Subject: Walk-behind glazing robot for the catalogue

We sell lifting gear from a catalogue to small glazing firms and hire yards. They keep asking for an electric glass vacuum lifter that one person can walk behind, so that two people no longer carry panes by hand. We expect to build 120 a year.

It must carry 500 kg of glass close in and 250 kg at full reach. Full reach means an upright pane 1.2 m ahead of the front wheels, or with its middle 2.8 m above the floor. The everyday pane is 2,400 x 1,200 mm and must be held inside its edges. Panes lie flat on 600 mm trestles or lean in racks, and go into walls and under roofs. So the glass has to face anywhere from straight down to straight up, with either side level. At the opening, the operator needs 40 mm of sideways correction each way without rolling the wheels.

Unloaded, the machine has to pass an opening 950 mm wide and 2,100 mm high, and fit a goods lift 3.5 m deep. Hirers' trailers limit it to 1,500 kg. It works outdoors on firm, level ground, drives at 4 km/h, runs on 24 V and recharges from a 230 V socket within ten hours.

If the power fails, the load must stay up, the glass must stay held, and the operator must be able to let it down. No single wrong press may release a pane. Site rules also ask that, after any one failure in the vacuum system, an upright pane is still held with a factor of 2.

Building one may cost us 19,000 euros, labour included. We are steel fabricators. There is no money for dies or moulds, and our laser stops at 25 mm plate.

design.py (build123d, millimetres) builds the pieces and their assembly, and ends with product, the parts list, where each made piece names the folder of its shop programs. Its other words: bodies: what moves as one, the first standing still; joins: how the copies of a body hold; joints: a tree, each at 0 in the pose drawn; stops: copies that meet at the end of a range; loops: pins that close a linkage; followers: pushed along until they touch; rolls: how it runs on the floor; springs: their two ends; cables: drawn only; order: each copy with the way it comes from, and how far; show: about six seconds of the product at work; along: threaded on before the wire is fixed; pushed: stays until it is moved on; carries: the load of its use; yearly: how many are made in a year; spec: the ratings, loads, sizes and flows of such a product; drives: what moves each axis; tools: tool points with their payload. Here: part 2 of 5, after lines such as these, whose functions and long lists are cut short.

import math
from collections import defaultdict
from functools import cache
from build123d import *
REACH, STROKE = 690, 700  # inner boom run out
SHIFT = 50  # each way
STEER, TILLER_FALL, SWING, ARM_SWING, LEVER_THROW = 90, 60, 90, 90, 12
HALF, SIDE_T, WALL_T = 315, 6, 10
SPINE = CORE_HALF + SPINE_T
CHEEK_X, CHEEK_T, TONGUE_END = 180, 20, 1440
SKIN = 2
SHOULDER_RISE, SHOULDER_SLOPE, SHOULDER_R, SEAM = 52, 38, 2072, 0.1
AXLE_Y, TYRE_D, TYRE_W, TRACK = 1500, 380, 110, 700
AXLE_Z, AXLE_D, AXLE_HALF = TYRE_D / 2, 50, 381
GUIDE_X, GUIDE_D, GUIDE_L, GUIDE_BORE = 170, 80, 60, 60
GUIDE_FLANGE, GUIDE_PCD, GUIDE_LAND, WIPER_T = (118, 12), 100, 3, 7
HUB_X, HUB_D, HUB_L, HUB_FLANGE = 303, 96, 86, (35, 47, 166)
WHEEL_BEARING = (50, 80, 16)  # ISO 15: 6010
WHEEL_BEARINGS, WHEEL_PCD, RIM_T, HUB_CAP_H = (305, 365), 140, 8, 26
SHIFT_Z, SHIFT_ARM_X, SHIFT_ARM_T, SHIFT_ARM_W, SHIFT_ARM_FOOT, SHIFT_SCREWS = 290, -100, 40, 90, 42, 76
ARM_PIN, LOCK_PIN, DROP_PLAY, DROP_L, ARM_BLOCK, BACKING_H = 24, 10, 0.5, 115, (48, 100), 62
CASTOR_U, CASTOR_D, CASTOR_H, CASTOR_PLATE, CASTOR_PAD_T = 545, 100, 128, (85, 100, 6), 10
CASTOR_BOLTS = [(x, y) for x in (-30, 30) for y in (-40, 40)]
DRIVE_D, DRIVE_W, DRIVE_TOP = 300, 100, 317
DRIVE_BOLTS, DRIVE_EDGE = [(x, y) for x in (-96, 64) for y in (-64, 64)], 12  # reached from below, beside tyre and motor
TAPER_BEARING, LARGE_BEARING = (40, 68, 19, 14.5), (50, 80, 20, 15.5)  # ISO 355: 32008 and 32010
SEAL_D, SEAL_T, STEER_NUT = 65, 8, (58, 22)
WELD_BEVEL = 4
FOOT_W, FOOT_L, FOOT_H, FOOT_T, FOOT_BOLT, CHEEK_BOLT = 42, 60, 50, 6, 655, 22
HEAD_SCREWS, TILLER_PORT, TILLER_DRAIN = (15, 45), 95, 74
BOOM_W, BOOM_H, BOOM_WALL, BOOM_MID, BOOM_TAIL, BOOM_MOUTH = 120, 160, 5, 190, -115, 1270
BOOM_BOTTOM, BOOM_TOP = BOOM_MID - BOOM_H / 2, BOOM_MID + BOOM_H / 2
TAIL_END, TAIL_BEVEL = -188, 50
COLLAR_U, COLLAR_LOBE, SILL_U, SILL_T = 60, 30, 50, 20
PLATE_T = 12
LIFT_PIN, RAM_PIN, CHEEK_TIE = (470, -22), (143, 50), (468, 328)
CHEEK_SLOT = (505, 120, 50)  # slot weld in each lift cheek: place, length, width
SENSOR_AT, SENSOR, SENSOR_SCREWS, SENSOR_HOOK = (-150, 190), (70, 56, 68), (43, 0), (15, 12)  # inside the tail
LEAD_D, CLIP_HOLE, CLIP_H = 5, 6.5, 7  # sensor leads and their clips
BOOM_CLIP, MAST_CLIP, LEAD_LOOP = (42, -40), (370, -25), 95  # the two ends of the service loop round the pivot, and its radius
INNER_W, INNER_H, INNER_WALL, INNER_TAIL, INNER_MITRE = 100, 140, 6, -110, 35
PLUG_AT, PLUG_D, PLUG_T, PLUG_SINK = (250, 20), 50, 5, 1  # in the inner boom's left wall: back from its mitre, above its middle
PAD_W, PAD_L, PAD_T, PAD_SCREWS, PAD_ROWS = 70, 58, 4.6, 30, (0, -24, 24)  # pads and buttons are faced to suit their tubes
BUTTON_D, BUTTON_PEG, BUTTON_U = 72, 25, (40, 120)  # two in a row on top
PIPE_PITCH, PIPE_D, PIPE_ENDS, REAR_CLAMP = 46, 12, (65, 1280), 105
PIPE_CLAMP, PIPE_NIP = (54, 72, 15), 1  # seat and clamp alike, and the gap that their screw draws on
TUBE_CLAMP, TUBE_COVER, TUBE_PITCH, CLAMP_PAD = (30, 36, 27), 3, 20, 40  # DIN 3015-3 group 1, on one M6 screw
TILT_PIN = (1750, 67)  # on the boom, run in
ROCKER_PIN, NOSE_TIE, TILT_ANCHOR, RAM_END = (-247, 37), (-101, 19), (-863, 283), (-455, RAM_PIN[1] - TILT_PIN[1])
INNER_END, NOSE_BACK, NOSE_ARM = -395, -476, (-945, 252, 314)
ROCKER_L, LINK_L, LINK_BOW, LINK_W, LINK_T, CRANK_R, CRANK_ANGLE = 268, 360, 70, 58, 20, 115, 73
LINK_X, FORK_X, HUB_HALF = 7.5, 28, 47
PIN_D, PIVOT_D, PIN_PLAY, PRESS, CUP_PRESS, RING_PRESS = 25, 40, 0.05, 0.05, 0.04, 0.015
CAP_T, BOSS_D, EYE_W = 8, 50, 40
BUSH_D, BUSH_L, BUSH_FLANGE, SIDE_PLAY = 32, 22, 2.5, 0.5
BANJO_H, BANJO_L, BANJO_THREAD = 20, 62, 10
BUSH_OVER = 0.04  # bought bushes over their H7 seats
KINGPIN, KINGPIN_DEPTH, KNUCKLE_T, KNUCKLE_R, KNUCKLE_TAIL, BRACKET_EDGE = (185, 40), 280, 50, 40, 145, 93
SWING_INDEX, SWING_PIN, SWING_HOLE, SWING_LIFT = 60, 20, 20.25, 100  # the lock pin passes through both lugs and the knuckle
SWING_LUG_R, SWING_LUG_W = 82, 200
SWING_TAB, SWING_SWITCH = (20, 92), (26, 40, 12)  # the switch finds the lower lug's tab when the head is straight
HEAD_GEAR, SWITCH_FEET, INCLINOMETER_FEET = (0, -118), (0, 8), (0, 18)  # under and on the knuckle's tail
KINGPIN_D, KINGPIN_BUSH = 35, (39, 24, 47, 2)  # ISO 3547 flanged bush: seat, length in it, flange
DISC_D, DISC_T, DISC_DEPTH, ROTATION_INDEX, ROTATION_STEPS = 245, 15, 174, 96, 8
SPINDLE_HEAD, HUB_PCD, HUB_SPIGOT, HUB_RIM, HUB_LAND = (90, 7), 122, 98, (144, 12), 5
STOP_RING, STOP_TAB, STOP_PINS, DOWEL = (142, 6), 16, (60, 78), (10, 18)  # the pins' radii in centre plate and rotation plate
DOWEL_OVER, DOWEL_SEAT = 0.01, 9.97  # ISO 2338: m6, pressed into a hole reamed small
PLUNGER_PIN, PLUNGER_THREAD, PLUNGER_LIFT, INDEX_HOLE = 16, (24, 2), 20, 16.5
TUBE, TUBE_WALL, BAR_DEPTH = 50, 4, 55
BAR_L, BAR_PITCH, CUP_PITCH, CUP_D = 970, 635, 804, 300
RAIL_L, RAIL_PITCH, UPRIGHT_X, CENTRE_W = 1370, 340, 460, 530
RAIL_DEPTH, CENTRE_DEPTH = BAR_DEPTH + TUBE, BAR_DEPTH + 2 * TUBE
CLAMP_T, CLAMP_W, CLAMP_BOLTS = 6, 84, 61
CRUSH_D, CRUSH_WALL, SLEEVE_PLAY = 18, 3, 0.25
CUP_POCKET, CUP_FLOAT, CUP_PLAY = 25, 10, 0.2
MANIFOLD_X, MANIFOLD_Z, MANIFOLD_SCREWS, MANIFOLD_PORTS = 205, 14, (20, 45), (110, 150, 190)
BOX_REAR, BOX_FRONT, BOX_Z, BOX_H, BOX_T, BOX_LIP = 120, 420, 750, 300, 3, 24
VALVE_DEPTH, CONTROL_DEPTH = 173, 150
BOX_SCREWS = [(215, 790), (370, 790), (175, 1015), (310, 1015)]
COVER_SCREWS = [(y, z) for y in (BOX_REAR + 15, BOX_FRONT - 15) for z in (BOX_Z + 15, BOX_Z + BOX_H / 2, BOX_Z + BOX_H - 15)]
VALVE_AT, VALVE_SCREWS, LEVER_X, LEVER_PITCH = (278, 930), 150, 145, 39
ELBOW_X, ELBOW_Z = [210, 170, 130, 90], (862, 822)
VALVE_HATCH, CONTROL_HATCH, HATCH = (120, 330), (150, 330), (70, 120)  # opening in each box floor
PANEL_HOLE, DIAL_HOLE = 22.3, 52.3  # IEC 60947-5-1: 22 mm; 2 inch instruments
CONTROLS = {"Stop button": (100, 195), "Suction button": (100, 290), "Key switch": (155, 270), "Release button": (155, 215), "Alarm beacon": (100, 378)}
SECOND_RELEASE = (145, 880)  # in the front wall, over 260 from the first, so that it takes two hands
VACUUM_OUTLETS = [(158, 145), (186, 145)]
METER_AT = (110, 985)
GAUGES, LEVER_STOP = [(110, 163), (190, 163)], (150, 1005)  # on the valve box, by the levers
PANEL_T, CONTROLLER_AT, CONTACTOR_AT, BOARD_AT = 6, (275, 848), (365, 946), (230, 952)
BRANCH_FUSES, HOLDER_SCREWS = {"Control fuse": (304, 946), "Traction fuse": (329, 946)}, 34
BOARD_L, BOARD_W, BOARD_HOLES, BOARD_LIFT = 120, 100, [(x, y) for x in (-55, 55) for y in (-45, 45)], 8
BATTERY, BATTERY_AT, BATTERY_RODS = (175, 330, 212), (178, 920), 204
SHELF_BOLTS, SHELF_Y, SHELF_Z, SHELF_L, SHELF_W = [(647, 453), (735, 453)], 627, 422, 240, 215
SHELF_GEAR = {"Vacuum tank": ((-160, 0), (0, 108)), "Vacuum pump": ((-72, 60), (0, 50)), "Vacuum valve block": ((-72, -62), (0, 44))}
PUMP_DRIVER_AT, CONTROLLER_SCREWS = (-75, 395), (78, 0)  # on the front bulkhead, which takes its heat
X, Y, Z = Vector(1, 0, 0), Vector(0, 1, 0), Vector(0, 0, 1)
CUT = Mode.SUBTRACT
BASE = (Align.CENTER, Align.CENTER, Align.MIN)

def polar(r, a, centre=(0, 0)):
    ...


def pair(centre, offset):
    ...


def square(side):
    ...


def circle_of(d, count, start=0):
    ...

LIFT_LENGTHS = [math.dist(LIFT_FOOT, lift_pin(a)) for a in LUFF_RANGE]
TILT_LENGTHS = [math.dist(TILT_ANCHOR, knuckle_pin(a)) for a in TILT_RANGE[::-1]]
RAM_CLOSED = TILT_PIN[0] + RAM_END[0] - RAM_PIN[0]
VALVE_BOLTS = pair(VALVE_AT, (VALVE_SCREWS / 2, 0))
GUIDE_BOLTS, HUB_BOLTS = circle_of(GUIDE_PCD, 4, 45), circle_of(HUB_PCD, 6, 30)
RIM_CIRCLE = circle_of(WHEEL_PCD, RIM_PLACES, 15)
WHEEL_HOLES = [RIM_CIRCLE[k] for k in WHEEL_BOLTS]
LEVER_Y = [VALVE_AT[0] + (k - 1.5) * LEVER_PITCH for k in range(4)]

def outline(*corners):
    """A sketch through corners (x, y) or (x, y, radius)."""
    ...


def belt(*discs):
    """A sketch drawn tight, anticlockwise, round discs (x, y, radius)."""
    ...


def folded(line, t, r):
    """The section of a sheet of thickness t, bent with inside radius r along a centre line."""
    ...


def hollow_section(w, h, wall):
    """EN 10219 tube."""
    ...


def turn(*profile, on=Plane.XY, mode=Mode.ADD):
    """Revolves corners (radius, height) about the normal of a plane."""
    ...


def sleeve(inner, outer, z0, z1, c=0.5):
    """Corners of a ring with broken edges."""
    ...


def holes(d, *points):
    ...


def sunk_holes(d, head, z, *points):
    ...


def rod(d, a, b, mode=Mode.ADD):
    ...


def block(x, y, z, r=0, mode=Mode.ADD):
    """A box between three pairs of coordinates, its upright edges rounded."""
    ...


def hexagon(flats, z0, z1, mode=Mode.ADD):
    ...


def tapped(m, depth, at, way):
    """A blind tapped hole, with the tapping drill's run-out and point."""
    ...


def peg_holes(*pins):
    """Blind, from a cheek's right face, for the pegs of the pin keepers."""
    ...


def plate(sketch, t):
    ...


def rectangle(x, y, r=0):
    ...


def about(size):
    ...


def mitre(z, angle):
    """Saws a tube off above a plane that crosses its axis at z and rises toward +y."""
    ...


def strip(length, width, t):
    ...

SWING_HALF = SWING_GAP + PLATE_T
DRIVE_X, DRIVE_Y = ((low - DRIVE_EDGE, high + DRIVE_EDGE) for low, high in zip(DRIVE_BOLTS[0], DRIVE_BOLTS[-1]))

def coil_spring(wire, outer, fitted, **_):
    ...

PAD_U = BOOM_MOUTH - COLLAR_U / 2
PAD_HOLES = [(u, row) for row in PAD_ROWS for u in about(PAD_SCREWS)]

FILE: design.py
def pad_holes(d, middle):
    for z in (middle - PAD_SCREWS / 2, middle + PAD_SCREWS / 2):
        rod(d, (-BOOM_H, 0, z), (BOOM_H, 0, z), CUT)
        rod(d, (0, -BOOM_H, z), (0, BOOM_H, z), CUT)
        for x in PAD_ROWS[1:]:  # the bottom pad has three rows
            rod(d, (x, 0, z), (x, BOOM_H, z), CUT)


@cache
def make_outer_boom():
    with BuildPart() as p:
        extrude(Plane.XY.offset(BOOM_TAIL) * hollow_section(BOOM_W, BOOM_H, BOOM_WALL), BOOM_MOUTH - BOOM_TAIL)
        pad_holes(9, PAD_U)
        rod(CLIP_HOLE, (BOOM_CLIP[0], 0, BOOM_CLIP[1]), (BOOM_CLIP[0], BOOM_H, BOOM_CLIP[1]), CUT)
    return p.part


COLLAR_BOLT = BOOM_BOTTOM - SILL_T / 2


@cache
def make_collar_side():
    """The collar is built up round the mouth from four plates, whatever size the tube comes in."""
    (rear, front), low, high = about(COLLAR_U), BOOM_BOTTOM - COLLAR_LOBE, BOOM_TOP + PLATE_T
    with BuildPart() as p:
        plate(outline((rear, low, SILL_U / 2), (front, low, SILL_U / 2), (front, high, 4), (rear, high, 4)), PLATE_T)
        holes(8, *pair((0, BOOM_MID), (PAD_SCREWS / 2, 0)))
        holes(11, (0, COLLAR_BOLT))
    return p.part


@cache
def make_collar_top():
    with BuildPart() as p:
        plate(rectangle(about(COLLAR_U), about(BOOM_W)), PLATE_T)
        holes(8, *PAD_HOLES[:2])
    return p.part


@cache
def make_collar_sill():
    """Carries the bottom pad. A bolt in each end holds it for welding."""
    with BuildPart() as p:
        plate(rectangle(about(SILL_U), about(BOOM_W)), SILL_T)
        holes(8, *PAD_HOLES)
        for s in (-1, 1):
            tapped(10, 16, (0, s * BOOM_W / 2, SILL_T / 2), -s * Y)
    return p.part


TAIL_LINE = [(BOOM_TAIL, BOOM_TOP - BOOM_WALL / 2), (TAIL_END, BOOM_TOP - TAIL_BEVEL), (TAIL_END, BOOM_BOTTOM)]
TAIL_CAP_LINE = [(TAIL_LINE[0][0] - 1.5, TAIL_LINE[0][1] - 1), *TAIL_LINE[1:]]


@cache
def make_tail_cap():
    with BuildPart() as p:
        plate(folded(TAIL_CAP_LINE, BOOM_WALL, 8), BOOM_W - 2 * BOOM_WALL)
    return p.part


@cache
def make_tail_side():
    with BuildPart() as p:
        plate(outline(TAIL_LINE[0], (*TAIL_LINE[1], 10), TAIL_LINE[2], (BOOM_TAIL, BOOM_BOTTOM)), BOOM_WALL)
    return p.part


@cache
def make_sensor_shelf():
    with BuildPart() as p:
        plate(rectangle(about(BOOM_W - 2 * BOOM_WALL), about(40)), SIDE_T)
        holes(5, *pair((0, 0), SENSOR_SCREWS))
    return p.part


@cache
def make_pivot_cheek():
    with BuildPart() as p:
        plate(belt((0, 0, 118), (165, -14, 10), (145, 196, 30), (-105, 196, 30)), PLATE_T)
        holes(8, *pair((REAR_CLAMP, BOOM_MID), (PAD_SCREWS / 2, 0)))  # the pipe seat on the left
        holes(6, (REAR_CLAMP, BOOM_MID))  # the tube clamp on the right
        holes(PIVOT_D, (0, 0))
        holes(PIN_D, RAM_PIN)
        peg_holes((0, 0), RAM_PIN)
    return p.part


@cache
def make_lift_cheek():
    with BuildPart() as p:
        plate(belt((*LIFT_PIN, 46), (602, 115, 10), (598, 258, 10), (*CHEEK_TIE, 25), (410, 262, 10), (410, 110, 10)), PLATE_T)
        with BuildSketch():
            with Locations((CHEEK_SLOT[0], BOOM_MID)):
                RectangleRounded(*CHEEK_SLOT[1:], 20)
        extrude(amount=PLATE_T, mode=CUT)
        holes(PIN_D, LIFT_PIN)
        peg_holes(LIFT_PIN)
    return p.part


@cache
def make_cheek_tie():
    with BuildPart() as p:
        Cylinder(15, BOOM_W, align=BASE)
    return p.part


@cache
def make_clamp_pad():
    with BuildPart() as p:
        plate(rectangle(about(CLAMP_PAD), about(CLAMP_PAD), 4), PLATE_T)
        holes(6, (0, 0))
    return p.part


def pipe_block():
    length, width, t = PIPE_CLAMP
    with BuildPart() as p:
        plate(rectangle(about(length), about(width), 3), t)
        for y in about(PIPE_PITCH):
            rod(PIPE_D, (-length, y, t + PIPE_NIP / 2), (length, y, t + PIPE_NIP / 2), CUT)
    return p.part


@cache
def make_pipe_seat():
    """Stays on the boom when the pipes come off. At the mouth, the tips of its two screws keep the left wear pad."""
    with BuildPart() as p:
        add(pipe_block())
        holes(6, (0, 0))
        sunk_holes(9, 18, PIPE_CLAMP[2], *PAD_HOLES[:2])
    return p.part


@cache
def make_pipe_clamp():
    """One screw draws it onto both pipes."""
    with BuildPart() as p:
        add(pipe_block())
        holes(6.6, (0, 0))
    return p.part


@cache
def make_boom_pipe():
    with BuildPart() as p:
        Cylinder(PIPE_D / 2, PIPE_ENDS[1] - PIPE_ENDS[0], align=BASE)
        holes(PIPE_D - 3, (0, 0))
    return p.part


@cache
def make_wear_pad():
    """The tips of screws keep it in the boom's mouth."""
    with BuildPart() as p:
        Box(PAD_L, PAD_W, PAD_T, align=BASE)
        holes(8.5, *PAD_HOLES)
    return p.part


@cache
def make_wear_button():
    peg, r = BUTTON_PEG / 2 + 0.04, BUTTON_D / 2
    with BuildPart() as p:
        turn((0, -INNER_WALL), (peg - 0.5, -INNER_WALL), (peg, 0.5 - INNER_WALL), (peg, 0), (r, 0), (r, PAD_T - 1), (r - 1, PAD_T), (0, PAD_T))
    return p.part


# ================================================================ Inner boom and tilt linkage
INNER_L = TILT_PIN[0] + INNER_END - INNER_TAIL
INNER_CLIPS = [Vector(SENSOR_HOOK[0], INNER_H / 2 - INNER_WALL, z) for z in (SENSOR_HOOK[1], INNER_L + 25)]
PLUG_SEAT = Vector(-INNER_W / 2, -PLUG_AT[1], INNER_L - PLUG_AT[0])


@cache
def make_inner_boom():
    with BuildPart() as p:
        extrude(hollow_section(INNER_W, INNER_H, INNER_WALL), INNER_L + INNER_H)
        mitre(INNER_L, INNER_MITRE)
        rod(BUTTON_PEG, (-INNER_H, 0, BUTTON_U[0]), (INNER_H, 0, BUTTON_U[0]), CUT)
        rod(BUTTON_PEG, (0, -INNER_H, BUTTON_U[0]), (0, INNER_H, BUTTON_U[0]), CUT)
        rod(BUTTON_PEG, (0, -INNER_H, BUTTON_U[1]), (0, 0, BUTTON_U[1]), CUT)
        for seat in INNER_CLIPS:
            rod(CLIP_HOLE, seat, seat + Y * INNER_WALL, CUT)
        rod(PLUG_D, PLUG_SEAT, PLUG_SEAT + X * INNER_WALL, CUT)
    return p.part


@cache
def make_boom_plug():
    """Welded into the inner boom's wall, below the face that the pads run on."""
    with BuildPart() as p:
        Cylinder((PLUG_D - SLEEVE_PLAY) / 2, PLUG_T, align=BASE)
    return p.part


NOSE_PINS = [(0, 0), ROCKER_PIN, NOSE_TIE, TILT_ANCHOR, RAM_END]


@cache
def make_nose_plate():
    end, low, high = NOSE_ARM
    with BuildPart() as p:
        with BuildSketch():
            add(belt((0, 0, 42), (-300, 226, 0), (NOSE_BACK, 226, 0), (NOSE_BACK, 25, 0), (*RAM_END, 30), (-380, -44, 0)))
            add(outline((-300, 226), (-338, high + 4, 50), (end, high, 10), (end, low, 10), (NOSE_BACK, low - 8, 28), (NOSE_BACK, 200), (-300, 200)))
        extrude(amount=PLATE_T)
        holes(PIN_D, *NOSE_PINS)
        peg_holes(*NOSE_PINS)
    return p.part


@cache
def make_nose_tie():
    return strip(NOSE_ARM[2] - NOSE_ARM[1] - 12, INNER_W, PLATE_T)


@cache
def make_link_hub():
    with BuildPart() as p:
        turn(*sleeve(BUSH_D, BOSS_D, 0, 2 * HUB_HALF))
        rod(6, (0, 0, HUB_HALF), (-BOSS_D, 0, HUB_HALF), CUT)
    return p.part


@cache
def make_rocker_plate():
    with BuildPart() as p:
        plate(belt((0, 0, 38), (ROCKER_L, 0, 26)), PLATE_T)
        holes(BOSS_D + 0.4, (0, 0))
        holes(PIN_D, (ROCKER_L, 0))
    return p.part


LINK_TIE = (LINK_L / 2, LINK_BOW)


@cache
def make_curved_link():
    with BuildPart() as p:
        with BuildSketch():
            with BuildLine(mode=Mode.PRIVATE) as bow:
                ThreePointArc((0, 0), LINK_TIE, (LINK_L, 0))
            SlotArc(bow.edge(), LINK_W)
        extrude(amount=LINK_T)
        holes(BUSH_D, (0, 0), (LINK_L, 0))
    return p.part


@cache
def make_link_tie():
    with BuildPart() as p:
        Cylinder(15, 2 * LINK_X, align=BASE)
    return p.part


@cache
def make_bracket_plate():
    crank, front = polar(CRANK_R, CRANK_ANGLE), KINGPIN[0] - BRACKET_EDGE
    with BuildPart() as p:
        with BuildSketch():
            add(belt((0, 0, 42), (25, -50, 25), (front - 10, -50, 10), (front - 10, 85, 10), (*crank, 28)))
            add(outline((25, -75), (KINGPIN[0] - 25, -75, 30), (KINGPIN[0] - 25, -15, 15), (25, -15)))
        extrude(amount=PLATE_T)
        holes(BOSS_D + 0.4, (0, 0))
        holes(PIN_D, crank)
    return p.part


# ================================================================ Swing and rotation
@cache
def make_swing_knuckle():
    with BuildPart() as p:
        with BuildSketch():
            Circle(KNUCKLE_R)
            half = [(FORK_X, -KNUCKLE_TAIL), (FORK_X, 2 - BRACKET_EDGE), (KNUCKLE_R, -SWING_INDEX - SWING_PIN / 2), (KNUCKLE_R, 0)]
            add(outline(*half, *[(-x, y) for x, y in half[::-1]]))
        extrude(amount=KNUCKLE_T)
        holes(KINGPIN_BUSH[0], (0, 0))
        holes(SWING_HOLE, (0, -SWING_INDEX))
        for offset, z, inward in ((SWITCH_FEET, 0, Z), (INCLINOMETER_FEET, KNUCKLE_T, -Z)):
            for screw in pair(HEAD_GEAR, offset):
                tapped(5, 10, (*screw, z), inward)
    return p.part


LUG_REACH = KINGPIN_DEPTH - DISC_DEPTH - DISC_T


def swing_lug():
    with BuildPart() as p:
        plate(belt((0, 0, SWING_LUG_R), (SWING_LUG_W / 2, LUG_REACH, 0), (-SWING_LUG_W / 2, LUG_REACH, 0)), PLATE_T)
        holes(KINGPIN_D, (0, 0))
        holes(SWING_HOLE, *[polar(SWING_INDEX, 270 + a) for a in (-SWING, 0, SWING)])
    return p.part


@cache
def make_upper_swing_lug():
    return swing_lug()


@cache
def make_lower_swing_lug():
    with BuildPart() as p:
        add(swing_lug())
        block(about(SWING_TAB[0]), (-SWING_TAB[1], 5 - SWING_LUG_R), (0, PLATE_T), 2)
    return p.part


ROTATION_LOCK = polar(ROTATION_INDEX, 90)
PLATE_PIN, DISC_PIN = ((r, 0) for r in STOP_PINS)


@cache
def make_rotation_plate():
    with BuildPart() as p:
        Cylinder(DISC_D / 2, DISC_T, align=BASE)
        holes(SEAL_D + PIN_PLAY, (0, 0))
        rod(SPINDLE_HEAD[0] + 0.4, (0, 0, DISC_T - SPINDLE_HEAD[1]), (0, 0, DISC_T), CUT)
        holes(PLUNGER_THREAD[0], ROTATION_LOCK)
        holes(DOWEL_SEAT, DISC_PIN)
    return p.part


HUB_FACE = DISC_DEPTH - 1
SPINDLE_SHOULDER = HUB_FACE - SEAL_T - 1
BEARING_STACK = LARGE_BEARING[2] + HUB_LAND + TAPER_BEARING[2]
HUB_END = SPINDLE_SHOULDER - BEARING_STACK
SPINDLE_THREAD = (BEARING_STACK + 11, BEARING_STACK - 2)


@cache
def make_rotation_spindle():
    """From its bearing shoulder toward the glass; M40 x 1.5 for the locknut. Its head lies sunk in the plate's back, so the frame does not hang on the weld."""
    head, shank, rear, front = SPINDLE_HEAD[0] / 2, SEAL_D / 2, LARGE_BEARING[0] / 2, TAPER_BEARING[0] / 2
    back, step, end = SPINDLE_SHOULDER - DISC_DEPTH - DISC_T, LARGE_BEARING[2], SPINDLE_THREAD[0]
    under = back + SPINDLE_HEAD[1]
    with BuildPart() as p:
        turn((0, back), (head - WELD_BEVEL, back), (head, back + WELD_BEVEL), (head, under), (shank, under), (shank, -1), (shank - 1, 0), (rear, 0),
             (rear, step - 1), (front, step + 4), (front, end - 1), (front - 1, end), (0, end))
    return p.part


@cache
def make_rotation_hub():
    """From the face that bears on the centre plate toward the glass."""
    rear, front = ((taper[1] - CUP_PRESS) / 2 for taper in (LARGE_BEARING, TAPER_BEARING))
    r, (rim, t), z0, end = HUB_SPIGOT / 2, HUB_RIM, CENTRE_DEPTH - HUB_FACE, CENTRE_DEPTH - HUB_END
    low, high = end - TAPER_BEARING[2] - HUB_LAND, end - TAPER_BEARING[2]
    with BuildPart() as p:
        turn((rear + 0.5, z0), (r - 0.5, z0), (r, z0 + 0.5), (r, 0), (rim / 2, 0), (rim / 2, t), (r, t), (r, end - 0.5), (r - 0.5, end),
             (front + 0.5, end), (front, end - 0.5), (front, high), (30, high), (30, high - 1.5), (36, low), (rear, low), (rear, z0 + 0.5))
        holes(11, *HUB_BOLTS)
    return p.part


RING_SLIP = math.degrees(math.asin((STOP_TAB + DOWEL[0]) / 2 / STOP_PINS[1]))


@cache
def make_stop_ring():
    """Rides on the hub, behind the centre plate. The rotation plate's pin takes its tab along to the end of its slot: half a turn each way, and no more."""
    with BuildPart() as p:
        with BuildSketch():
            Circle(STOP_RING[0] / 2)
            add(rectangle((-STOP_PINS[1] - 7, 0), about(STOP_TAB), 2))
            with BuildLine(mode=Mode.PRIVATE) as slot:
                CenterArc((0, 0), STOP_PINS[0], -RING_SLIP, 2 * RING_SLIP)
            SlotArc(slot.edge(), DOWEL[0] + 0.4, mode=CUT)
        extrude(amount=STOP_RING[1])
        holes(HUB_SPIGOT + 0.5, (0, 0))
    return p.part


# ================================================================ Frame
MANIFOLD_TAPS = [(s * (MANIFOLD_X + x), z) for s in (-1, 1) for x in MANIFOLD_SCREWS for z in (-MANIFOLD_Z, MANIFOLD_Z)]


@cache
def make_centre_plate():
    with BuildPart() as p:
        plate(rectangle(about(CENTRE_W), about(RAIL_PITCH + TUBE - 10), 8), PLATE_T)
        holes(HUB_SPIGOT + 0.3, (0, 0))
        holes(10, *HUB_BOLTS, *pair((0, 0), (0, RAIL_PITCH / 2)))
        holes(DOWEL_SEAT, PLATE_PIN)
        holes(INDEX_HOLE, *circle_of(2 * ROTATION_INDEX, ROTATION_STEPS))
        holes(6, *MANIFOLD_TAPS)
    return p.part


@cache
def make_frame_rail():
    with BuildPart() as p:
        extrude(hollow_section(TUBE, TUBE, TUBE_WALL), RAIL_L / 2, both=True)
        rod(CRUSH_D + SLEEVE_PLAY, (0, -TUBE, 0), (0, TUBE, 0), CUT)
    return p.part


@cache
def make_crush_sleeve():
    with BuildPart() as p:
        Cylinder(CRUSH_D / 2, TUBE, align=BASE)
        holes(CRUSH_D - 2 * CRUSH_WALL, (0, 0))
    return p.part


@cache
def make_frame_upright():
    with BuildPart() as p:
        extrude(hollow_section(TUBE, TUBE, TUBE_WALL), (RAIL_PITCH - TUBE) / 2, both=True)
    return p.part


def crossbar():
    with BuildPart() as p:
        extrude(hollow_section(TUBE, TUBE, TUBE_WALL), BAR_L / 2, both=True)
        for z in about(CUP_PITCH):
            rod(10.5, (-TUBE, 0, z), (TUBE, 0, z), CUT)
    return p.part


@cache
def make_outer_crossbar():
    return crossbar()


@cache
def make_middle_crossbar():
    with BuildPart() as p:
        add(crossbar())
        for z in about(RAIL_PITCH):
            rod(CRUSH_D + SLEEVE_PLAY, (0, -TUBE, z), (0, TUBE, z), CUT)
    return p.part


@cache
def make_clamp_plate():
    with BuildPart() as p:
        plate(rectangle(about(CLAMP_W), about(CLAMP_W), 8), CLAMP_T)
        holes(9, *square(CLAMP_BOLTS))
    return p.part


CUP_SPRING = dict(wire=2.8, outer=30, coils=3, free=40, fitted=BAR_DEPTH - CUP_POCKET)


@cache
def make_cup_spring():
    return coil_spring(**CUP_SPRING)


# ================================================================ Boxes on the mast, from the height of their floors
def box_line(side, depth):
    near, far = side * (SPINE + BOX_T / 2), side * (SPINE + depth - BOX_T / 2)
    rear, front = BOX_REAR + BOX_T / 2, BOX_FRONT - BOX_T / 2
    return [(far, BOX_REAR + BOX_LIP), (far, rear), (near, rear), (near, front), (far, front), (far, BOX_FRONT - BOX_LIP)]


def box_shell(side, depth, mast_screws):
    with BuildPart() as p:
        plate(folded(box_line(side, depth), BOX_T, BOX_T), BOX_H)
        for y, z in mast_screws:
            rod(9, (side * SPINE, y, z - BOX_Z), (side * (SPINE + BOX_T), y, z - BOX_Z), CUT)
        for y, z in COVER_SCREWS:
            rod(6, (side * (SPINE + depth), y, z - BOX_Z), (side * (SPINE + depth - BOX_T), y, z - BOX_Z), CUT)
    return p.part


def rear_hole(d, x, z):
    rod(d, (x, BOX_REAR, z - BOX_Z), (x, BOX_REAR + BOX_T, z - BOX_Z), CUT)


def front_hole(d, x, z):
    rod(d, (x, BOX_FRONT, z - BOX_Z), (x, BOX_FRONT - BOX_T, z - BOX_Z), CUT)


@cache
def make_valve_box():
    with BuildPart() as p:
        add(box_shell(-1, VALVE_DEPTH, BOX_SCREWS + VALVE_BOLTS))
        for x in ELBOW_X:
            for z in ELBOW_Z:
                rear_hole(14.5, -x, z)
        front_hole(PANEL_HOLE, -LEVER_STOP[0], LEVER_STOP[1])
    return p.part


@cache
def make_control_box():
    with BuildPart() as p:
        add(box_shell(1, CONTROL_DEPTH, BOX_SCREWS))
        rear_hole(DIAL_HOLE, *METER_AT)
        front_hole(PANEL_HOLE, *SECOND_RELEASE)
    return p.part


def box_end(depth, hatch=None):
    """Welded in between the shell's walls; its tongue runs out between the lips to meet the cover."""
    with BuildPart() as p:
        plate(rectangle((SPINE + BOX_T, SPINE + depth - BOX_T), (BOX_REAR + BOX_T, BOX_FRONT - BOX_T), BOX_T + 0.5), BOX_T)
        block((SPINE + depth - BOX_T, SPINE + depth), (BOX_REAR + BOX_LIP + SEAM, BOX_FRONT - BOX_LIP - SEAM), (0, BOX_T))
        if hatch:
            with BuildSketch():
                with Locations(hatch):
                    RectangleRounded(*HATCH, 15)
            extrude(amount=BOX_T, mode=CUT)
    return p.part


@cache
def make_valve_box_floor():
    return box_end(VALVE_DEPTH, VALVE_HATCH)


@cache
def make_control_box_floor():
    return box_end(CONTROL_DEPTH, CONTROL_HATCH)


@cache
def make_valve_box_top():
    with BuildPart() as p:
        add(box_end(VALVE_DEPTH))
        with BuildSketch():
            with Locations(*[(LEVER_X, y) for y in LEVER_Y]):
                SlotOverall(44, 20)
        extrude(amount=BOX_T, mode=CUT)
        holes(DIAL_HOLE, *GAUGES)
    return p.part


@cache
def make_control_box_top():
    with BuildPart() as p:
        add(box_end(CONTROL_DEPTH))
        holes(PANEL_HOLE, *CONTROLS.values())
        holes(16, *VACUUM_OUTLETS)
    return p.part


@cache
def make_box_cover():
    with BuildPart() as p:
        plate(rectangle((BOX_REAR, BOX_FRONT), (BOX_Z, BOX_Z + BOX_H), 5), SKIN)
        holes(5.5, *COVER_SCREWS)
    return p.part


PANEL_GEAR = {"Traction controller": (CONTROLLER_AT, CONTROLLER_SCREWS), "Main contactor": (CONTACTOR_AT, (0, 38)), **{name: (p, (0, HOLDER_SCREWS)) for name, p in BRANCH_FUSES.items()}}
PANEL_TAPS = [p for gear in PANEL_GEAR.values() for p in pair(*gear)]
BOARD_POSTS = [(BOARD_AT[0] + x, BOARD_AT[1] + y) for x, y in BOARD_HOLES]


@cache
def make_gear_plate():
    """Carries the electrics, and spreads the traction controller's heat into the mast."""
    with BuildPart() as p:
        plate(rectangle((BOX_REAR + 35, BOX_FRONT - 30), (BOX_Z + 20, BOX_Z + BOX_H - 18), 8), PANEL_T)
        holes(9, *BOX_SCREWS)
        holes(5, *PANEL_TAPS)
        holes(3, *BOARD_POSTS)
    return p.part


@cache
def make_vacuum_board():
    with BuildPart() as p:
        plate(rectangle(about(BOARD_L), about(BOARD_W)), 1.6)
        holes(3.2, *BOARD_HOLES)
    return p.part


# ================================================================ Under the hood
@cache
def make_battery_clamp():
    with BuildPart() as p:
        plate(rectangle(about(BATTERY_RODS + 26), about(36), 6), SIDE_T)
        holes(9, *pair((0, 0), (BATTERY_RODS / 2, 0)))
    return p.part


SHELF_LINE = [(-SHELF_W, BOX_T / 2), (-BOX_T / 2, BOX_T / 2), (-BOX_T / 2, 55)]


@cache
def make_vacuum_shelf():
    """Its flange lies on the side plate, x = 0, and has the holes for either side; z runs along the machine."""
    with BuildPart() as p:
        extrude(folded(SHELF_LINE, BOX_T, BOX_T), SHELF_L / 2, both=True)
        for y, z in SHELF_BOLTS:
            for along in (y - SHELF_Y, SHELF_Y - y):
                rod(9, (0, z - SHELF_Z, along), (-BOX_T, z - SHELF_Z, along), CUT)
        for centre, offset in SHELF_GEAR.values():
            for x, y in pair(centre, offset):
                rod(5.5, (x, 0, -y), (x, BOX_T, -y), CUT)
    return p.part


# ================================================================ Standard parts
FLATS = {5: 8, 6: 10, 8: 13, 10: 16, 12: 18, 14: 21, 16: 24}
KEYS = {3: 2.5, 5: 4, 6: 5, 8: 6, 10: 8, 12: 10}
WASHER_T = 2.5


def shank(m, length, top=0):
    turn((0, -length), (m / 2 - 0.6, -length), (m / 2, 0.6 - length), (m / 2, top), (0, top))


@cache
def cap_screw(m, length):
    r = {3: 5.5, 5: 8.5, 6: 10, 8: 13, 10: 16, 12: 18}[m] / 2
    with BuildPart() as p:
        shank(m, length)
        turn((0, 0), (r, 0), (r, 0.9 * m), (r - 0.09 * m, m), (0, m))
        hexagon(KEYS[m], 0.45 * m, m, CUT)
    return p.part


@cache
def hex_bolt(m, length):
    with BuildPart() as p:
        shank(m, length)
        hexagon(FLATS[m], 0, {8: 5.3, 10: 6.4, 12: 7.5}[m])
    return p.part


@cache
def countersunk_screw(m, length):
    head, key = {6: (13.4, 4), 8: (17.9, 5), 10: (22.4, 6), 20: (36, 12)}[m]
    with BuildPart() as p:
        shank(m, length)
        turn((0, 0), (head / 2, 0), (m / 2, (m - head) / 2), (0, (m - head) / 2))
        hexagon(key, -0.4 * m, 0, CUT)
    return p.part


@cache
def button_screw(m, length):
    head, height, key = {5: (9.5, 2.75, 3), 6: (10.5, 3.3, 4), 8: (14, 4.4, 5)}[m]
    with BuildPart() as p:
        shank(m, length)
        turn((0, 0), (head / 2, 0), (head / 2, 0.35 * height, 0.5), (0.22 * head, height), (0, height))
        hexagon(key, 0.3 * height, height, CUT)
    return p.part


@cache
def locknut(m):
    nut, height = {5: (4.7, 6.2), 8: (6.8, 9.2), 10: (8.4, 11.4), 16: (14.8, 19.6)}[m]
    with BuildPart() as p:
        hexagon(FLATS[m], 0, nut)
        turn((0, nut), (0.47 * FLATS[m], nut), (0.4 * FLATS[m], height), (0, height))
        holes(m, (0, 0))
    return p.part


@cache
def thin_nut(m, flats, height):
    with BuildPart() as p:
        hexagon(flats, 0, height)
        holes(m, (0, 0))
    return p.part


@cache
def ring(bore, d, height):
    with BuildPart() as p:
        Cylinder(d / 2, height, align=BASE)
        if bore:
            holes(bore, (0, 0))
    return p.part


@cache
def threaded_rod(m, length):
    with BuildPart() as p:
        shank(m, length)
    return p.part


@cache
def shaft_nut():
    """ISO 2982: KM8."""
    with BuildPart() as p:
        turn((20, 0), (25, 0), (29, 2.5), (29, 9), (20, 9))
        with PolarLocations(29, 4):
            Box(5, 6, 30, mode=CUT)
    return p.part


@cache
def steering_nut():
    """A face spanner sets it from above, in the beam's bore; the seal runs on its rim."""
    d, height = STEER_NUT
    with BuildPart() as p:
        turn((20, 0), (26, 0), (d / 2, 2), (d / 2, height - 0.5), (d / 2 - 0.5, height), (20, height))
        for x, y in circle_of(49, 4):
            rod(4.3, (x, y, height - 6), (x, y, height), CUT)
    return p.part


@cache
def taper_cup(taper):
    """z = 0 is the face that bears on the housing's shoulder."""
    r, cup = taper[1] / 2, taper[3]
    with BuildPart() as p:
        turn((r - 6, 0), (r, 0), (r, cup), (r - 2.5, cup))
    return p.part


@cache
def taper_cone(taper):
    bore, d, width, cup = taper
    r = d / 2
    with BuildPart() as p:
        turn((bore / 2, 0.5), (r - 5.95, 0.5), (r - 2.55, cup), (r - 2.55, width - 2.5), (r - 7, width - 2.5), (r - 7, width), (bore / 2, width))
    return p.part


@cache
def kingpin_bush():
    seat, length, flange, t = ((KINGPIN_BUSH[0] + BUSH_OVER) / 2, *KINGPIN_BUSH[1:])
    with BuildPart() as p:
        turn((KINGPIN_D / 2, t), (KINGPIN_D / 2, -length), (seat - 0.5, -length), (seat, 1 - length), (seat, 0), (flange / 2, 0), (flange / 2, t))
    return p.part


@cache
def dowel_pin():
    r, length = (DOWEL[0] + DOWEL_OVER) / 2, DOWEL[1]
    with BuildPart() as p:
        turn((0, 0), (r - 1, 0), (r, 1), (r, length - 1), (r - 1, length), (0, length))
    return p.part


@cache
def axle_wiper():
    """Its case is 0.2 over the bore, and its lip, which points along z, 0.4 under the axle."""
    case, lip, heel = GUIDE_BORE / 2 + 0.1, AXLE_D / 2 - 0.2, AXLE_D / 2 + 1
    with BuildPart() as p:
        turn((heel, 0), (case - 0.5, 0), (case, 0.5), (case, WIPER_T), (lip, WIPER_T), (lip, WIPER_T - 1), (heel, WIPER_T - 3))
    return p.part


def ball_track(r):
    """Where the rings of a wheel bearing meet, through its row of balls."""
    return [(r, 0), (r, 4), (r + 5, 6), (r + 5, 10), (r, 12), (r, WHEEL_BEARING[2])]


@cache
def wheel_bearing_inner_ring():
    with BuildPart() as p:
        turn((WHEEL_BEARING[0] / 2, 0), *ball_track(29.5), (WHEEL_BEARING[0] / 2, WHEEL_BEARING[2]))
    return p.part


@cache
def wheel_bearing_outer_ring():
    with BuildPart() as p:
        turn((WHEEL_BEARING[1] / 2, 0), (WHEEL_BEARING[1] / 2, WHEEL_BEARING[2]), *ball_track(29.55)[::-1])
    return p.part


@cache
def board_spacer():
    with BuildPart() as p:
        hexagon(5.5, 0, BOARD_LIFT)
        shank(3, 5)
        rod(3, (0, 0, 2), (0, 0, BOARD_LIFT), CUT)
    return p.part

@cache
def drop_pin(d, length=DROP_L):
    r = d / 2
    with BuildPart() as p:
        turn((0, -length), (r - 2, -length), (r, 4 - length), (r, 0), (r + 2, 0), (r + 2, 5), (r + 5, 5), (r + 5, 10), (r + 4, 11), (0, 11))
    return p.part


@cache
def grease_nipple():
    """DIN 71412 A, M6."""
    with BuildPart() as p:
        turn((0, -5), (3, -5), (3, 3), (2.2, 6), (3.25, 8.5, 1), (1, 11), (0, 11))
        hexagon(7, 0.2, 3.5)
    return p.part


PLUG_GRIP = 0.2


@cache
def tube_plug(size, wall):
    with BuildPart() as p:
        block(about(size), about(size), (0, 3), 2 * wall)
        extrude(hollow_section(size - 2 * wall + PLUG_GRIP, size - 2 * wall + PLUG_GRIP, wall / 2), -10)
    return p.part


@cache
def cable_clip():
    """Its ribbed peg is pushed into a hole; the lead lies along x."""
    core, rib = CLIP_HOLE / 2 - 1, CLIP_HOLE / 2 + 0.15
    with BuildPart() as p:
        block(about(10), about(11), (0, CLIP_H + LEAD_D), 2)
        turn((0, 0), *[corner for z in (0, -1.5, -3) for corner in ((core, z), (core, z - 0.5), (rib, z - 0.5))], (core, -4.5), (0, -4.5))
        rod(LEAD_D, (-10, 0, CLIP_H), (10, 0, CLIP_H), CUT)
    return p.part


@cache
def dust_cap():
    """Closes the rotation hub; z = 0 is the hub's end."""
    r, grip = HUB_SPIGOT / 2, (HUB_SPIGOT - PLUG_GRIP) / 2
    with BuildPart() as p:
        turn((r + 0.3, -9), (r + 1.5, -9), (r + 1.5, 1.5), (33.5, 1.5), (31.5, 13.5), (0, 13.5), (0, 12), (30, 12), (32, 0), (grip, 0), (grip, -8))
    return p.part


@cache
def plunger_body():
    """M24 x 2 index plunger; z = 0 is the face that it is screwed against."""
    with BuildPart() as p:
        rod(PLUNGER_THREAD[0], (0, 0, -PLATE_T), (0, 0, 0))
        hexagon(27, 0, 26)
        holes(PLUNGER_PIN + 0.1, (0, 0))
        rod(PLUNGER_PIN + 3.4, (0, 0, -4), (0, 0, PLUNGER_LIFT), CUT)
    return p.part


@cache
def plunger_pin():
    r, tip = PLUNGER_PIN / 2, -PLATE_T - PLUNGER_LIFT
    with BuildPart() as p:
        turn((0, tip), (r - 1.5, tip), (r, tip + 1.5), (r, -4), (r + 1.5, -4), (r + 1.5, 0), (r, 0), (r, 26.5), (10, 26.5), (10, 32), (0, 32))
        with BuildLine(mode=Mode.PRIVATE) as hook:
            FilletPolyline((0, 0, 30), (0, 0, 52), (42, 0, 52), (56, 0, 36), radius=14)
        with BuildSketch(Plane.XY.offset(30)):
            Circle(5)
        sweep(path=hook.line)
    return p.part


@cache
def swing_lock_pin():
    """z = 0 is the face that its collar lies on."""
    # Two balls at its tip lock under the lower lug until its button is pressed; they are drawn pushed in
    r, tip = (SWING_PIN - PIN_PLAY) / 2, -2 * SWING_HALF - 16
    with BuildPart() as p:
        turn((0, tip), (r - 2, tip), (r, tip + 3), (r, 0), (15, 0), (15, 6), (10, 9), (10, 24), (0, 24))
        with BuildLine(mode=Mode.PRIVATE) as hook:
            FilletPolyline((0, 0, 22), (0, 0, 46), (-46, 0, 46), (-62, 0, 28), radius=14)
        with BuildSketch(Plane.XY.offset(22)):
            Circle(7)
        sweep(path=hook.line)
        for s in (-1, 1):
            rod(6.5, (0, s * (r - 1), tip + 12), (0, s * r, tip + 12), CUT)
    return p.part


# ================================================================ Bought wheels
@cache
def front_tyre():
    r, half = TYRE_D / 2, TYRE_W / 2
    with BuildPart() as p:
        turn((118, -half + 10), (150, -half, 30), (r - 2, -half + 3, 12), (r, -15), (r, 15), (r - 2, half - 3, 12), (150, half, 30), (118, half - 10))
        for z in (-17, 17):
            turn((r - 8, z - 3), (r + 1, z - 3), (r + 1, z + 3), (r - 8, z + 3), mode=CUT)
        for z, start in ((-38, 7.5), (38, 7.5), (0, 0)):
            with Locations((0, 0, z)):
                with PolarLocations(r, 24, start):
                    Box(16 if not z else 26, 7 if not z else 12, 29 if not z else 40, mode=CUT)
    return p.part


@cache
def front_rim():
    """A split rim; z = 0 is its middle, where it bears on the hub."""
    half = TYRE_W / 2 - 10
    with BuildPart() as p:
        turn((HUB_D / 2 + 0.2, 0), (108, 0), (112, -6), (113, -half), (118, -half), (118, half), (113, half), (112, 22), (100, RIM_T), (HUB_D / 2 + 0.2, RIM_T))
        holes(13, *WHEEL_HOLES)
        with BuildSketch(Plane.XY.offset(RIM_T)):
            with Locations(*[place for place in RIM_CIRCLE if place not in WHEEL_HOLES]):
                RegularPolygon(FLATS[8] / 2, 6, major_radius=False)
        extrude(amount=6)
    return p.part


@cache
def hub_cap():
    r = WHEEL_BEARING[1] / 2
    with BuildPart() as p:
        turn((r - 1.5, -6), (r + 0.1, -6), (r + 0.1, 0), (r + 3, 0), (r + 3, 2), (r - 3, 2), (r - 6, 16, 4), (24, 18), (22, HUB_CAP_H, 4), (0, HUB_CAP_H),
             (0, HUB_CAP_H - 2), (20, HUB_CAP_H - 2), (22, 16), (r - 8, 14), (r - 5, 0.5), (r - 1.5, 0))
    return p.part


@cache
def hub_cap_plug():
    with BuildPart() as p:
        rod(30, (0, 0, HUB_CAP_H), (0, 0, HUB_CAP_H + 4))
        hexagon(12, HUB_CAP_H + 1, HUB_CAP_H + 4, CUT)
    return p.part


DRIVE_AXIS = Plane.YZ
DRIVE_PLATE, DRIVE_PLATE_T = DRIVE_TOP - DRIVE_D / 2, 14


@cache
def drive_motor():
    """Motor, gearbox and bracket of a horizontal drive wheel, about the wheel's centre."""
    with BuildPart() as p:
        block(DRIVE_X, (-80, 80), (DRIVE_PLATE - DRIVE_PLATE_T, DRIVE_PLATE), DRIVE_EDGE)
        extrude(Plane.YZ.offset(-82) * belt((0, 0, 82), (78, DRIVE_PLATE - DRIVE_PLATE_T, 0), (-78, DRIVE_PLATE - DRIVE_PLATE_T, 0)), 26, dir=X)
        turn((0, -132), (56, -132), (56, -95), (64, -82), (96, -62), (96, -52), (80, -52), (80, 38), (0, 38), on=DRIVE_AXIS)
        block((-112, -82), (-30, 30), (50, 84), 6)
        block((56, 84), (12, 54), (DRIVE_PLATE - 32, DRIVE_PLATE - 1), 4)  # terminal box
        for x, y in DRIVE_BOLTS:
            rod(11, (x, y, DRIVE_PLATE - DRIVE_PLATE_T), (x, y, DRIVE_PLATE), CUT)
    return p.part


@cache
def drive_brake():
    with BuildPart() as p:
        turn((0, -152), (57, -152, 3), (57, -132), (0, -132), on=DRIVE_AXIS)
        for y, z in circle_of(96, 6, 30):
            rod(8, (-152, y, z), (-148, y, z), CUT)
    return p.part


@cache
def drive_rim():
    half = DRIVE_W / 2
    with BuildPart() as p:
        turn((80.1, -half + 6), (108, -half + 6), (110, -half), (118, -half), (118, half), (110, half), (106, half - 4), (0, half - 4), (0, 38.1), (80.1, 38.1), on=DRIVE_AXIS)
    return p.part


@cache
def drive_tyre():
    r, half = DRIVE_D / 2, DRIVE_W / 2
    with BuildPart() as p:
        turn((118, -half), (r, 3 - half, 14), (r, half - 3, 14), (118, half), on=DRIVE_AXIS)
        for k in range(20):
            for s in (-1, 1):
                with Locations(Rot(18 * k + 4.5 * s + 9, 0, 0) * Pos(s * 24, 0, r) * Rot(0, 0, s * 30)):
                    Box(44, 2.5, 6, mode=CUT)
    return p.part


CASTOR_AXLE = (0, 18, CASTOR_H - CASTOR_D / 2)


@cache
def castor_fork():
    with BuildPart() as p:
        block(about(CASTOR_PLATE[0]), about(CASTOR_PLATE[1]), (0, CASTOR_PLATE[2]), 8)
        holes(9, *CASTOR_BOLTS)
        rod(72, (0, 0, CASTOR_PLATE[2]), (0, 0, 24))
        for x in (-27, 22):
            extrude(Plane.YZ.offset(x) * belt((*CASTOR_AXLE[1:], 14), (-23, 24, 0), (23, 24, 0)), 5, dir=X)
        rod(12, Vector(CASTOR_AXLE) - 31 * X, Vector(CASTOR_AXLE) + 31 * X)
    return p.part


@cache
def castor_wheel():
    r = CASTOR_D / 2
    with BuildPart() as p:
        turn((6.05, -21.5), (14, -21.5), (16, -13), (34, -13), (36, -19), (r, -18.5, 8), (r, 18.5, 8), (36, 19), (34, 13), (16, 13), (14, 21.5), (6.05, 21.5), on=Plane.YZ)
    return p.part


# ================================================================ Bought tiller head, from the top of the post
HEAD_ROWS = [(0, 66, -32, 23), (40, 96, -42, 32), (120, 116, -50, 52), (175, 110, -48, 66), (232, 92, -22, 72)]  # z, width, rear, front
HEAD_LEAD = (-6, -6)


@cache
def tiller_head():
    with BuildPart() as p:
        loft([Plane.XY.offset(z) * rectangle(about(w), (rear, front), 14) for z, w, rear, front in HEAD_ROWS], ruled=True)
        for s in (-1, 1):
            with BuildLine(mode=Mode.PRIVATE) as grip:
                FilletPolyline((s * 30, -2, 156), (s * 205, -2, 156), (s * 168, -2, 62), (s * 20, -2, 32), radius=32)
            with BuildSketch(Plane(grip.line @ 0, z_dir=grip.line % 0)):
                Circle(15)
            sweep(path=grip.line)
            extrude(Plane.XZ.offset(-8) * outline((s * 28, 34), (s * 140, 58), (s * 28, 135)), 20, dir=-Y)
        block(about(33.6), about(33.6), (-60, 0), 4)
        rod(14, (*HEAD_LEAD, -60), (*HEAD_LEAD, 20), CUT)
        for z in HEAD_SCREWS:
            rod(8, (17, 0, -z), (3, 0, -z), CUT)
        add(throttle(), mode=CUT)
    return p.part


@cache
def tiller_head_cover():
    with BuildPart() as p:
        loft([Plane.XY.offset(z) * rectangle(about(w), (rear, -30), 9) for z, w, rear in ((14, 62, -50), (90, 80, -68), (172, 82, -72))], ruled=True)
        add(tiller_head(), mode=CUT)
    return p.part


@cache
def throttle():
    with BuildPart() as p:
        block((-57, 57), (-56, 20), (180, 204), 10)
        for s in (-1, 1):
            rod(62, (s * 40, 22, 208), (s * 66, 22, 208))
            extrude(Plane.YZ.offset(s * 60) * belt((22, 208, 17), (-28, 204, 9)), 34, dir=s * X)
            extrude(Plane.YZ.offset(s * 60) * belt((22, 208, 17), (66, 212, 9)), 34, dir=s * X)
    return p.part


@cache
def belly_button():
    with BuildPart() as p:
        extrude(Plane.YZ.offset(-44) * outline((-20, 232), (72, 232), (72, 262, 14), (25, 274, 40), (-18, 256, 12)), 88, dir=X)
        add(throttle(), mode=CUT)
    return p.part


@cache
def tiller_switch():
    with BuildPart() as p:
        rod(12, (0, 0, -FOOT_T), (0, 0, 26))
        hexagon(17, 0, 4)
    return p.part


# ================================================================ Bought hydraulics; a cylinder lies along z, its pins along x
CYLINDERS = {  # bore, barrel, rod, bottom of the bore, piston, gland, closed and open length
    "lift": (63, 76, 32, 120, 45, 50, *LIFT_LENGTHS),
    "telescope": (40, 50, 28, 220, 35, 45, RAM_CLOSED, RAM_CLOSED + STROKE),
    "tilt": (70, 80, 32, 32, 35, 42, *TILT_LENGTHS),
    "shift": (40, 50, 22, 18, 22, 24, CHEEK_X - SHIFT_ARM_X - SHIFT_ARM_T - SHIFT, CHEEK_X - SHIFT_ARM_X - SHIFT_ARM_T + SHIFT),
}


def barrel_end(kind):
    _, _, _, bottom, piston, gland, closed, opened = CYLINDERS[kind]
    return bottom + piston + opened - closed + gland


def barrel(kind, start):
    bore, d, rod_d, bottom, _, gland, _, _ = CYLINDERS[kind]
    end, r = barrel_end(kind), d / 2
    turn((0, start), (r, start), (r, end - 22), (r + 2, end - 22), (r + 2, end), (rod_d / 2 + 0.05, end), (rod_d / 2 + 0.05, end - gland), (bore / 2, end - gland), (bore / 2, bottom), (0, bottom))


def eye(d, width, bore=BUSH_D):
    rod(d, (-width / 2, 0, 0), (width / 2, 0, 0))
    rod(bore, (-width, 0, 0), (width, 0, 0), CUT)


def piston_rod(kind, start):
    """From the rod's pin back along -z."""
    bore, _, rod_d, bottom, piston, _, closed, _ = CYLINDERS[kind]
    end = bottom - closed
    turn((0, end), (bore / 2 - 0.05, end), (bore / 2 - 0.05, end + piston), (rod_d / 2, end + piston), (rod_d / 2, -start), (0, -start))


ROD_PORTS = {  # the seat of each rod-side fitting; its hose leaves along x
    "lift": Plane((0, 56, barrel_end("lift") - 50), -Z, Y),
    "telescope": Plane((-36, 0, barrel_end("telescope") - 50), -Z, -X),
    "tilt": Plane((0, -51, barrel_end("tilt") - 45), Z, -Y),
}
LOWERING_VALVE = Vector(55, 62, 150)


def port_boss(kind):
    seat = ROD_PORTS[kind]
    foot = CYLINDERS[kind][0] / 2 + 1 - math.hypot(seat.origin.X, seat.origin.Y)
    turn((0, foot), (11, foot), (11, 0), (7, 0), (7, -BANJO_THREAD - 1), (0, -BANJO_THREAD - 1), on=seat)


@cache
def banjo_fitting():
    """M14 x 1.5; the hose's ferrule points along x."""
    with BuildPart() as p:
        shank(14, BANJO_THREAD)
        rod(24, (0, 0, 0), (0, 0, BANJO_H))
        hexagon(19, BANJO_H, BANJO_H + 6)
        turn((0, 0), (6, 0), (6, 22), (9.5, 22), (9.5, BANJO_L), (0, BANJO_L), on=Plane((0, 0, BANJO_H / 2), z_dir=X))
    return p.part


@cache
def lift_barrel():
    with BuildPart() as p:
        barrel("lift", 45)
        block(about(EYE_W), about(50), (0, 46))
        eye(64, EYE_W)
        port_boss("lift")
        block(about(40), (32, 40), (130, 210))
    return p.part


@cache
def lift_valve():
    with BuildPart() as p:
        block(about(50), (40, 84), (125, 210), 3)
        rod(20, LOWERING_VALVE - X * 30, LOWERING_VALVE)  # the poppet that a pull cable opens, to let the boom down without power
    return p.part


@cache
def lift_rod():
    with BuildPart() as p:
        piston_rod("lift", 45)
    return p.part


@cache
def lift_rod_eye():
    with BuildPart() as p:
        rod(EYE_W - 1, (0, 0, -66), (0, 0, -20))
        eye(60, EYE_W)
        add(lift_rod(), mode=CUT)
    return p.part


@cache
def pressure_sensor():
    with BuildPart() as p:
        rod(27, (25, 62, 190), (60, 62, 190))
    return p.part


@cache
def telescope_barrel():
    with BuildPart() as p:
        barrel("telescope", 30)
        block(about(34), about(34), (0, 31))
        eye(50, EYE_W)
        port_boss("telescope")
        block((-27, -20), about(30), (55, 125))
    return p.part


@cache
def telescope_valve():
    with BuildPart() as p:
        block((-56, -27), about(48), (55, 125), 3)
    return p.part


@cache
def telescope_rod():
    with BuildPart() as p:
        piston_rod("telescope", 18)
        eye(48, EYE_W)
    return p.part


TILT_BUSH_D = 28


@cache
def tilt_barrel():
    with BuildPart() as p:
        barrel("tilt", -24)
        eye(46, INNER_W - 1)
        block(about(36), (-42, -35.5), (-10, 50))
        port_boss("tilt")
    return p.part


@cache
def tilt_valve():
    with BuildPart() as p:
        block(about(44), (-84, -42), (-10, 50), 3)
        rod(19, (0, -68, 50), (0, -68, 100))
    return p.part


@cache
def tilt_rod():
    with BuildPart() as p:
        piston_rod("tilt", 24)
        block(about(2 * LINK_X - 1), about(30), (-26, 0))
        eye(54, 2 * LINK_X - 1, TILT_BUSH_D)
        for s in (-1, 1):
            block(sorted((s * (LINK_X - 0.5), s * 20)), about(40), (-32, 0), mode=CUT)
    return p.part


SHIFT_PORTS = (28, barrel_end("shift") - 34)


@cache
def shift_barrel():
    with BuildPart() as p:
        barrel("shift", 0)
        block(about(SHIFT_SCREWS + 24), about(50), (0, 15), 8)
        holes(10, *pair((0, 0), (SHIFT_SCREWS / 2, 0)))
        for z in SHIFT_PORTS:
            rod(18, (22, 0, z), (40, 0, z))
    return p.part


@cache
def shift_rod():
    with BuildPart() as p:
        piston_rod("shift", 0)
        rod(16, (0, 0, 0), (0, 0, SHIFT_ARM_T + 24))
    return p.part


LEVER_PIVOT, LEVER_L = BOX_Z + BOX_H - 32 - VALVE_AT[1], 121


@cache
def valve_bank():
    """Four-spool monoblock valve; x = 0 is the face that it is bolted down on."""
    out = SPINE + BOX_T - LEVER_X
    with BuildPart() as p:
        block((out - 33, 0), about(VALVE_SCREWS + 26), (-35, 52), 6)
        for y in LEVER_Y:
            rod(28, (out, y - VALVE_AT[0], -58), (out, y - VALVE_AT[0], -35))
            for s in (-1, 1):
                block((out - 14, out + 14), sorted((y - VALVE_AT[0] + s * 6.2, y - VALVE_AT[0] + s * 13)), (52, LEVER_PIVOT + 12))
            rod(6, (out, y - VALVE_AT[0] - 13, LEVER_PIVOT), (out, y - VALVE_AT[0] + 13, LEVER_PIVOT))
        for y in about(VALVE_SCREWS):
            rod(9, (0, y, 0), (-200, y, 0), CUT)
            rod(16, (-21, y, 0), (-200, y, 0), CUT)
    return p.part


@cache
def valve_lever():
    with BuildPart() as p:
        rod(20, (0, -6, 0), (0, 6, 0))
        rod(10, (0, 0, 6), (0, 0, LEVER_L))
        rod(6.1, (0, -6, 0), (0, 6, 0), CUT)
    return p.part


@cache
def lever_knob():
    with BuildPart() as p:
        turn((5, LEVER_L - 14), (7, LEVER_L - 14), (9.5, LEVER_L + 14, 5), (0, LEVER_L + 17), (0, LEVER_L), (5, LEVER_L))
    return p.part


ELBOW_STUB, UNION_SOCKET = 22, 10


@cache
def union_nut():
    """ISO 8434-1: 8L, screwed on an elbow's stub, whose end is at z = 0."""
    with BuildPart() as p:
        hexagon(17, -UNION_SOCKET, 5)
        rod(14, (0, 0, -UNION_SOCKET), (0, 0, 0), CUT)
        holes(8, (0, 0))
    return p.part


@cache
def bulkhead_elbow():
    """M14 x 1.5 through the wall at z = 0; the hose's ferrule points along y."""
    with BuildPart() as p:
        rod(14, (0, 0, -ELBOW_STUB), (0, 0, 0))
        hexagon(19, 0, 8)
        rod(15, (0, 0, 8), (0, 0, 30))
        with Locations((0, 0, 30)):
            Sphere(9)
        turn((0, 0), (6, 0), (6, 20), (11, 20), (11, 36), (7, 36), (7, 44), (10, 44), (10, 90), (0, 90), on=Plane((0, 0, 30), z_dir=Y))
    return p.part
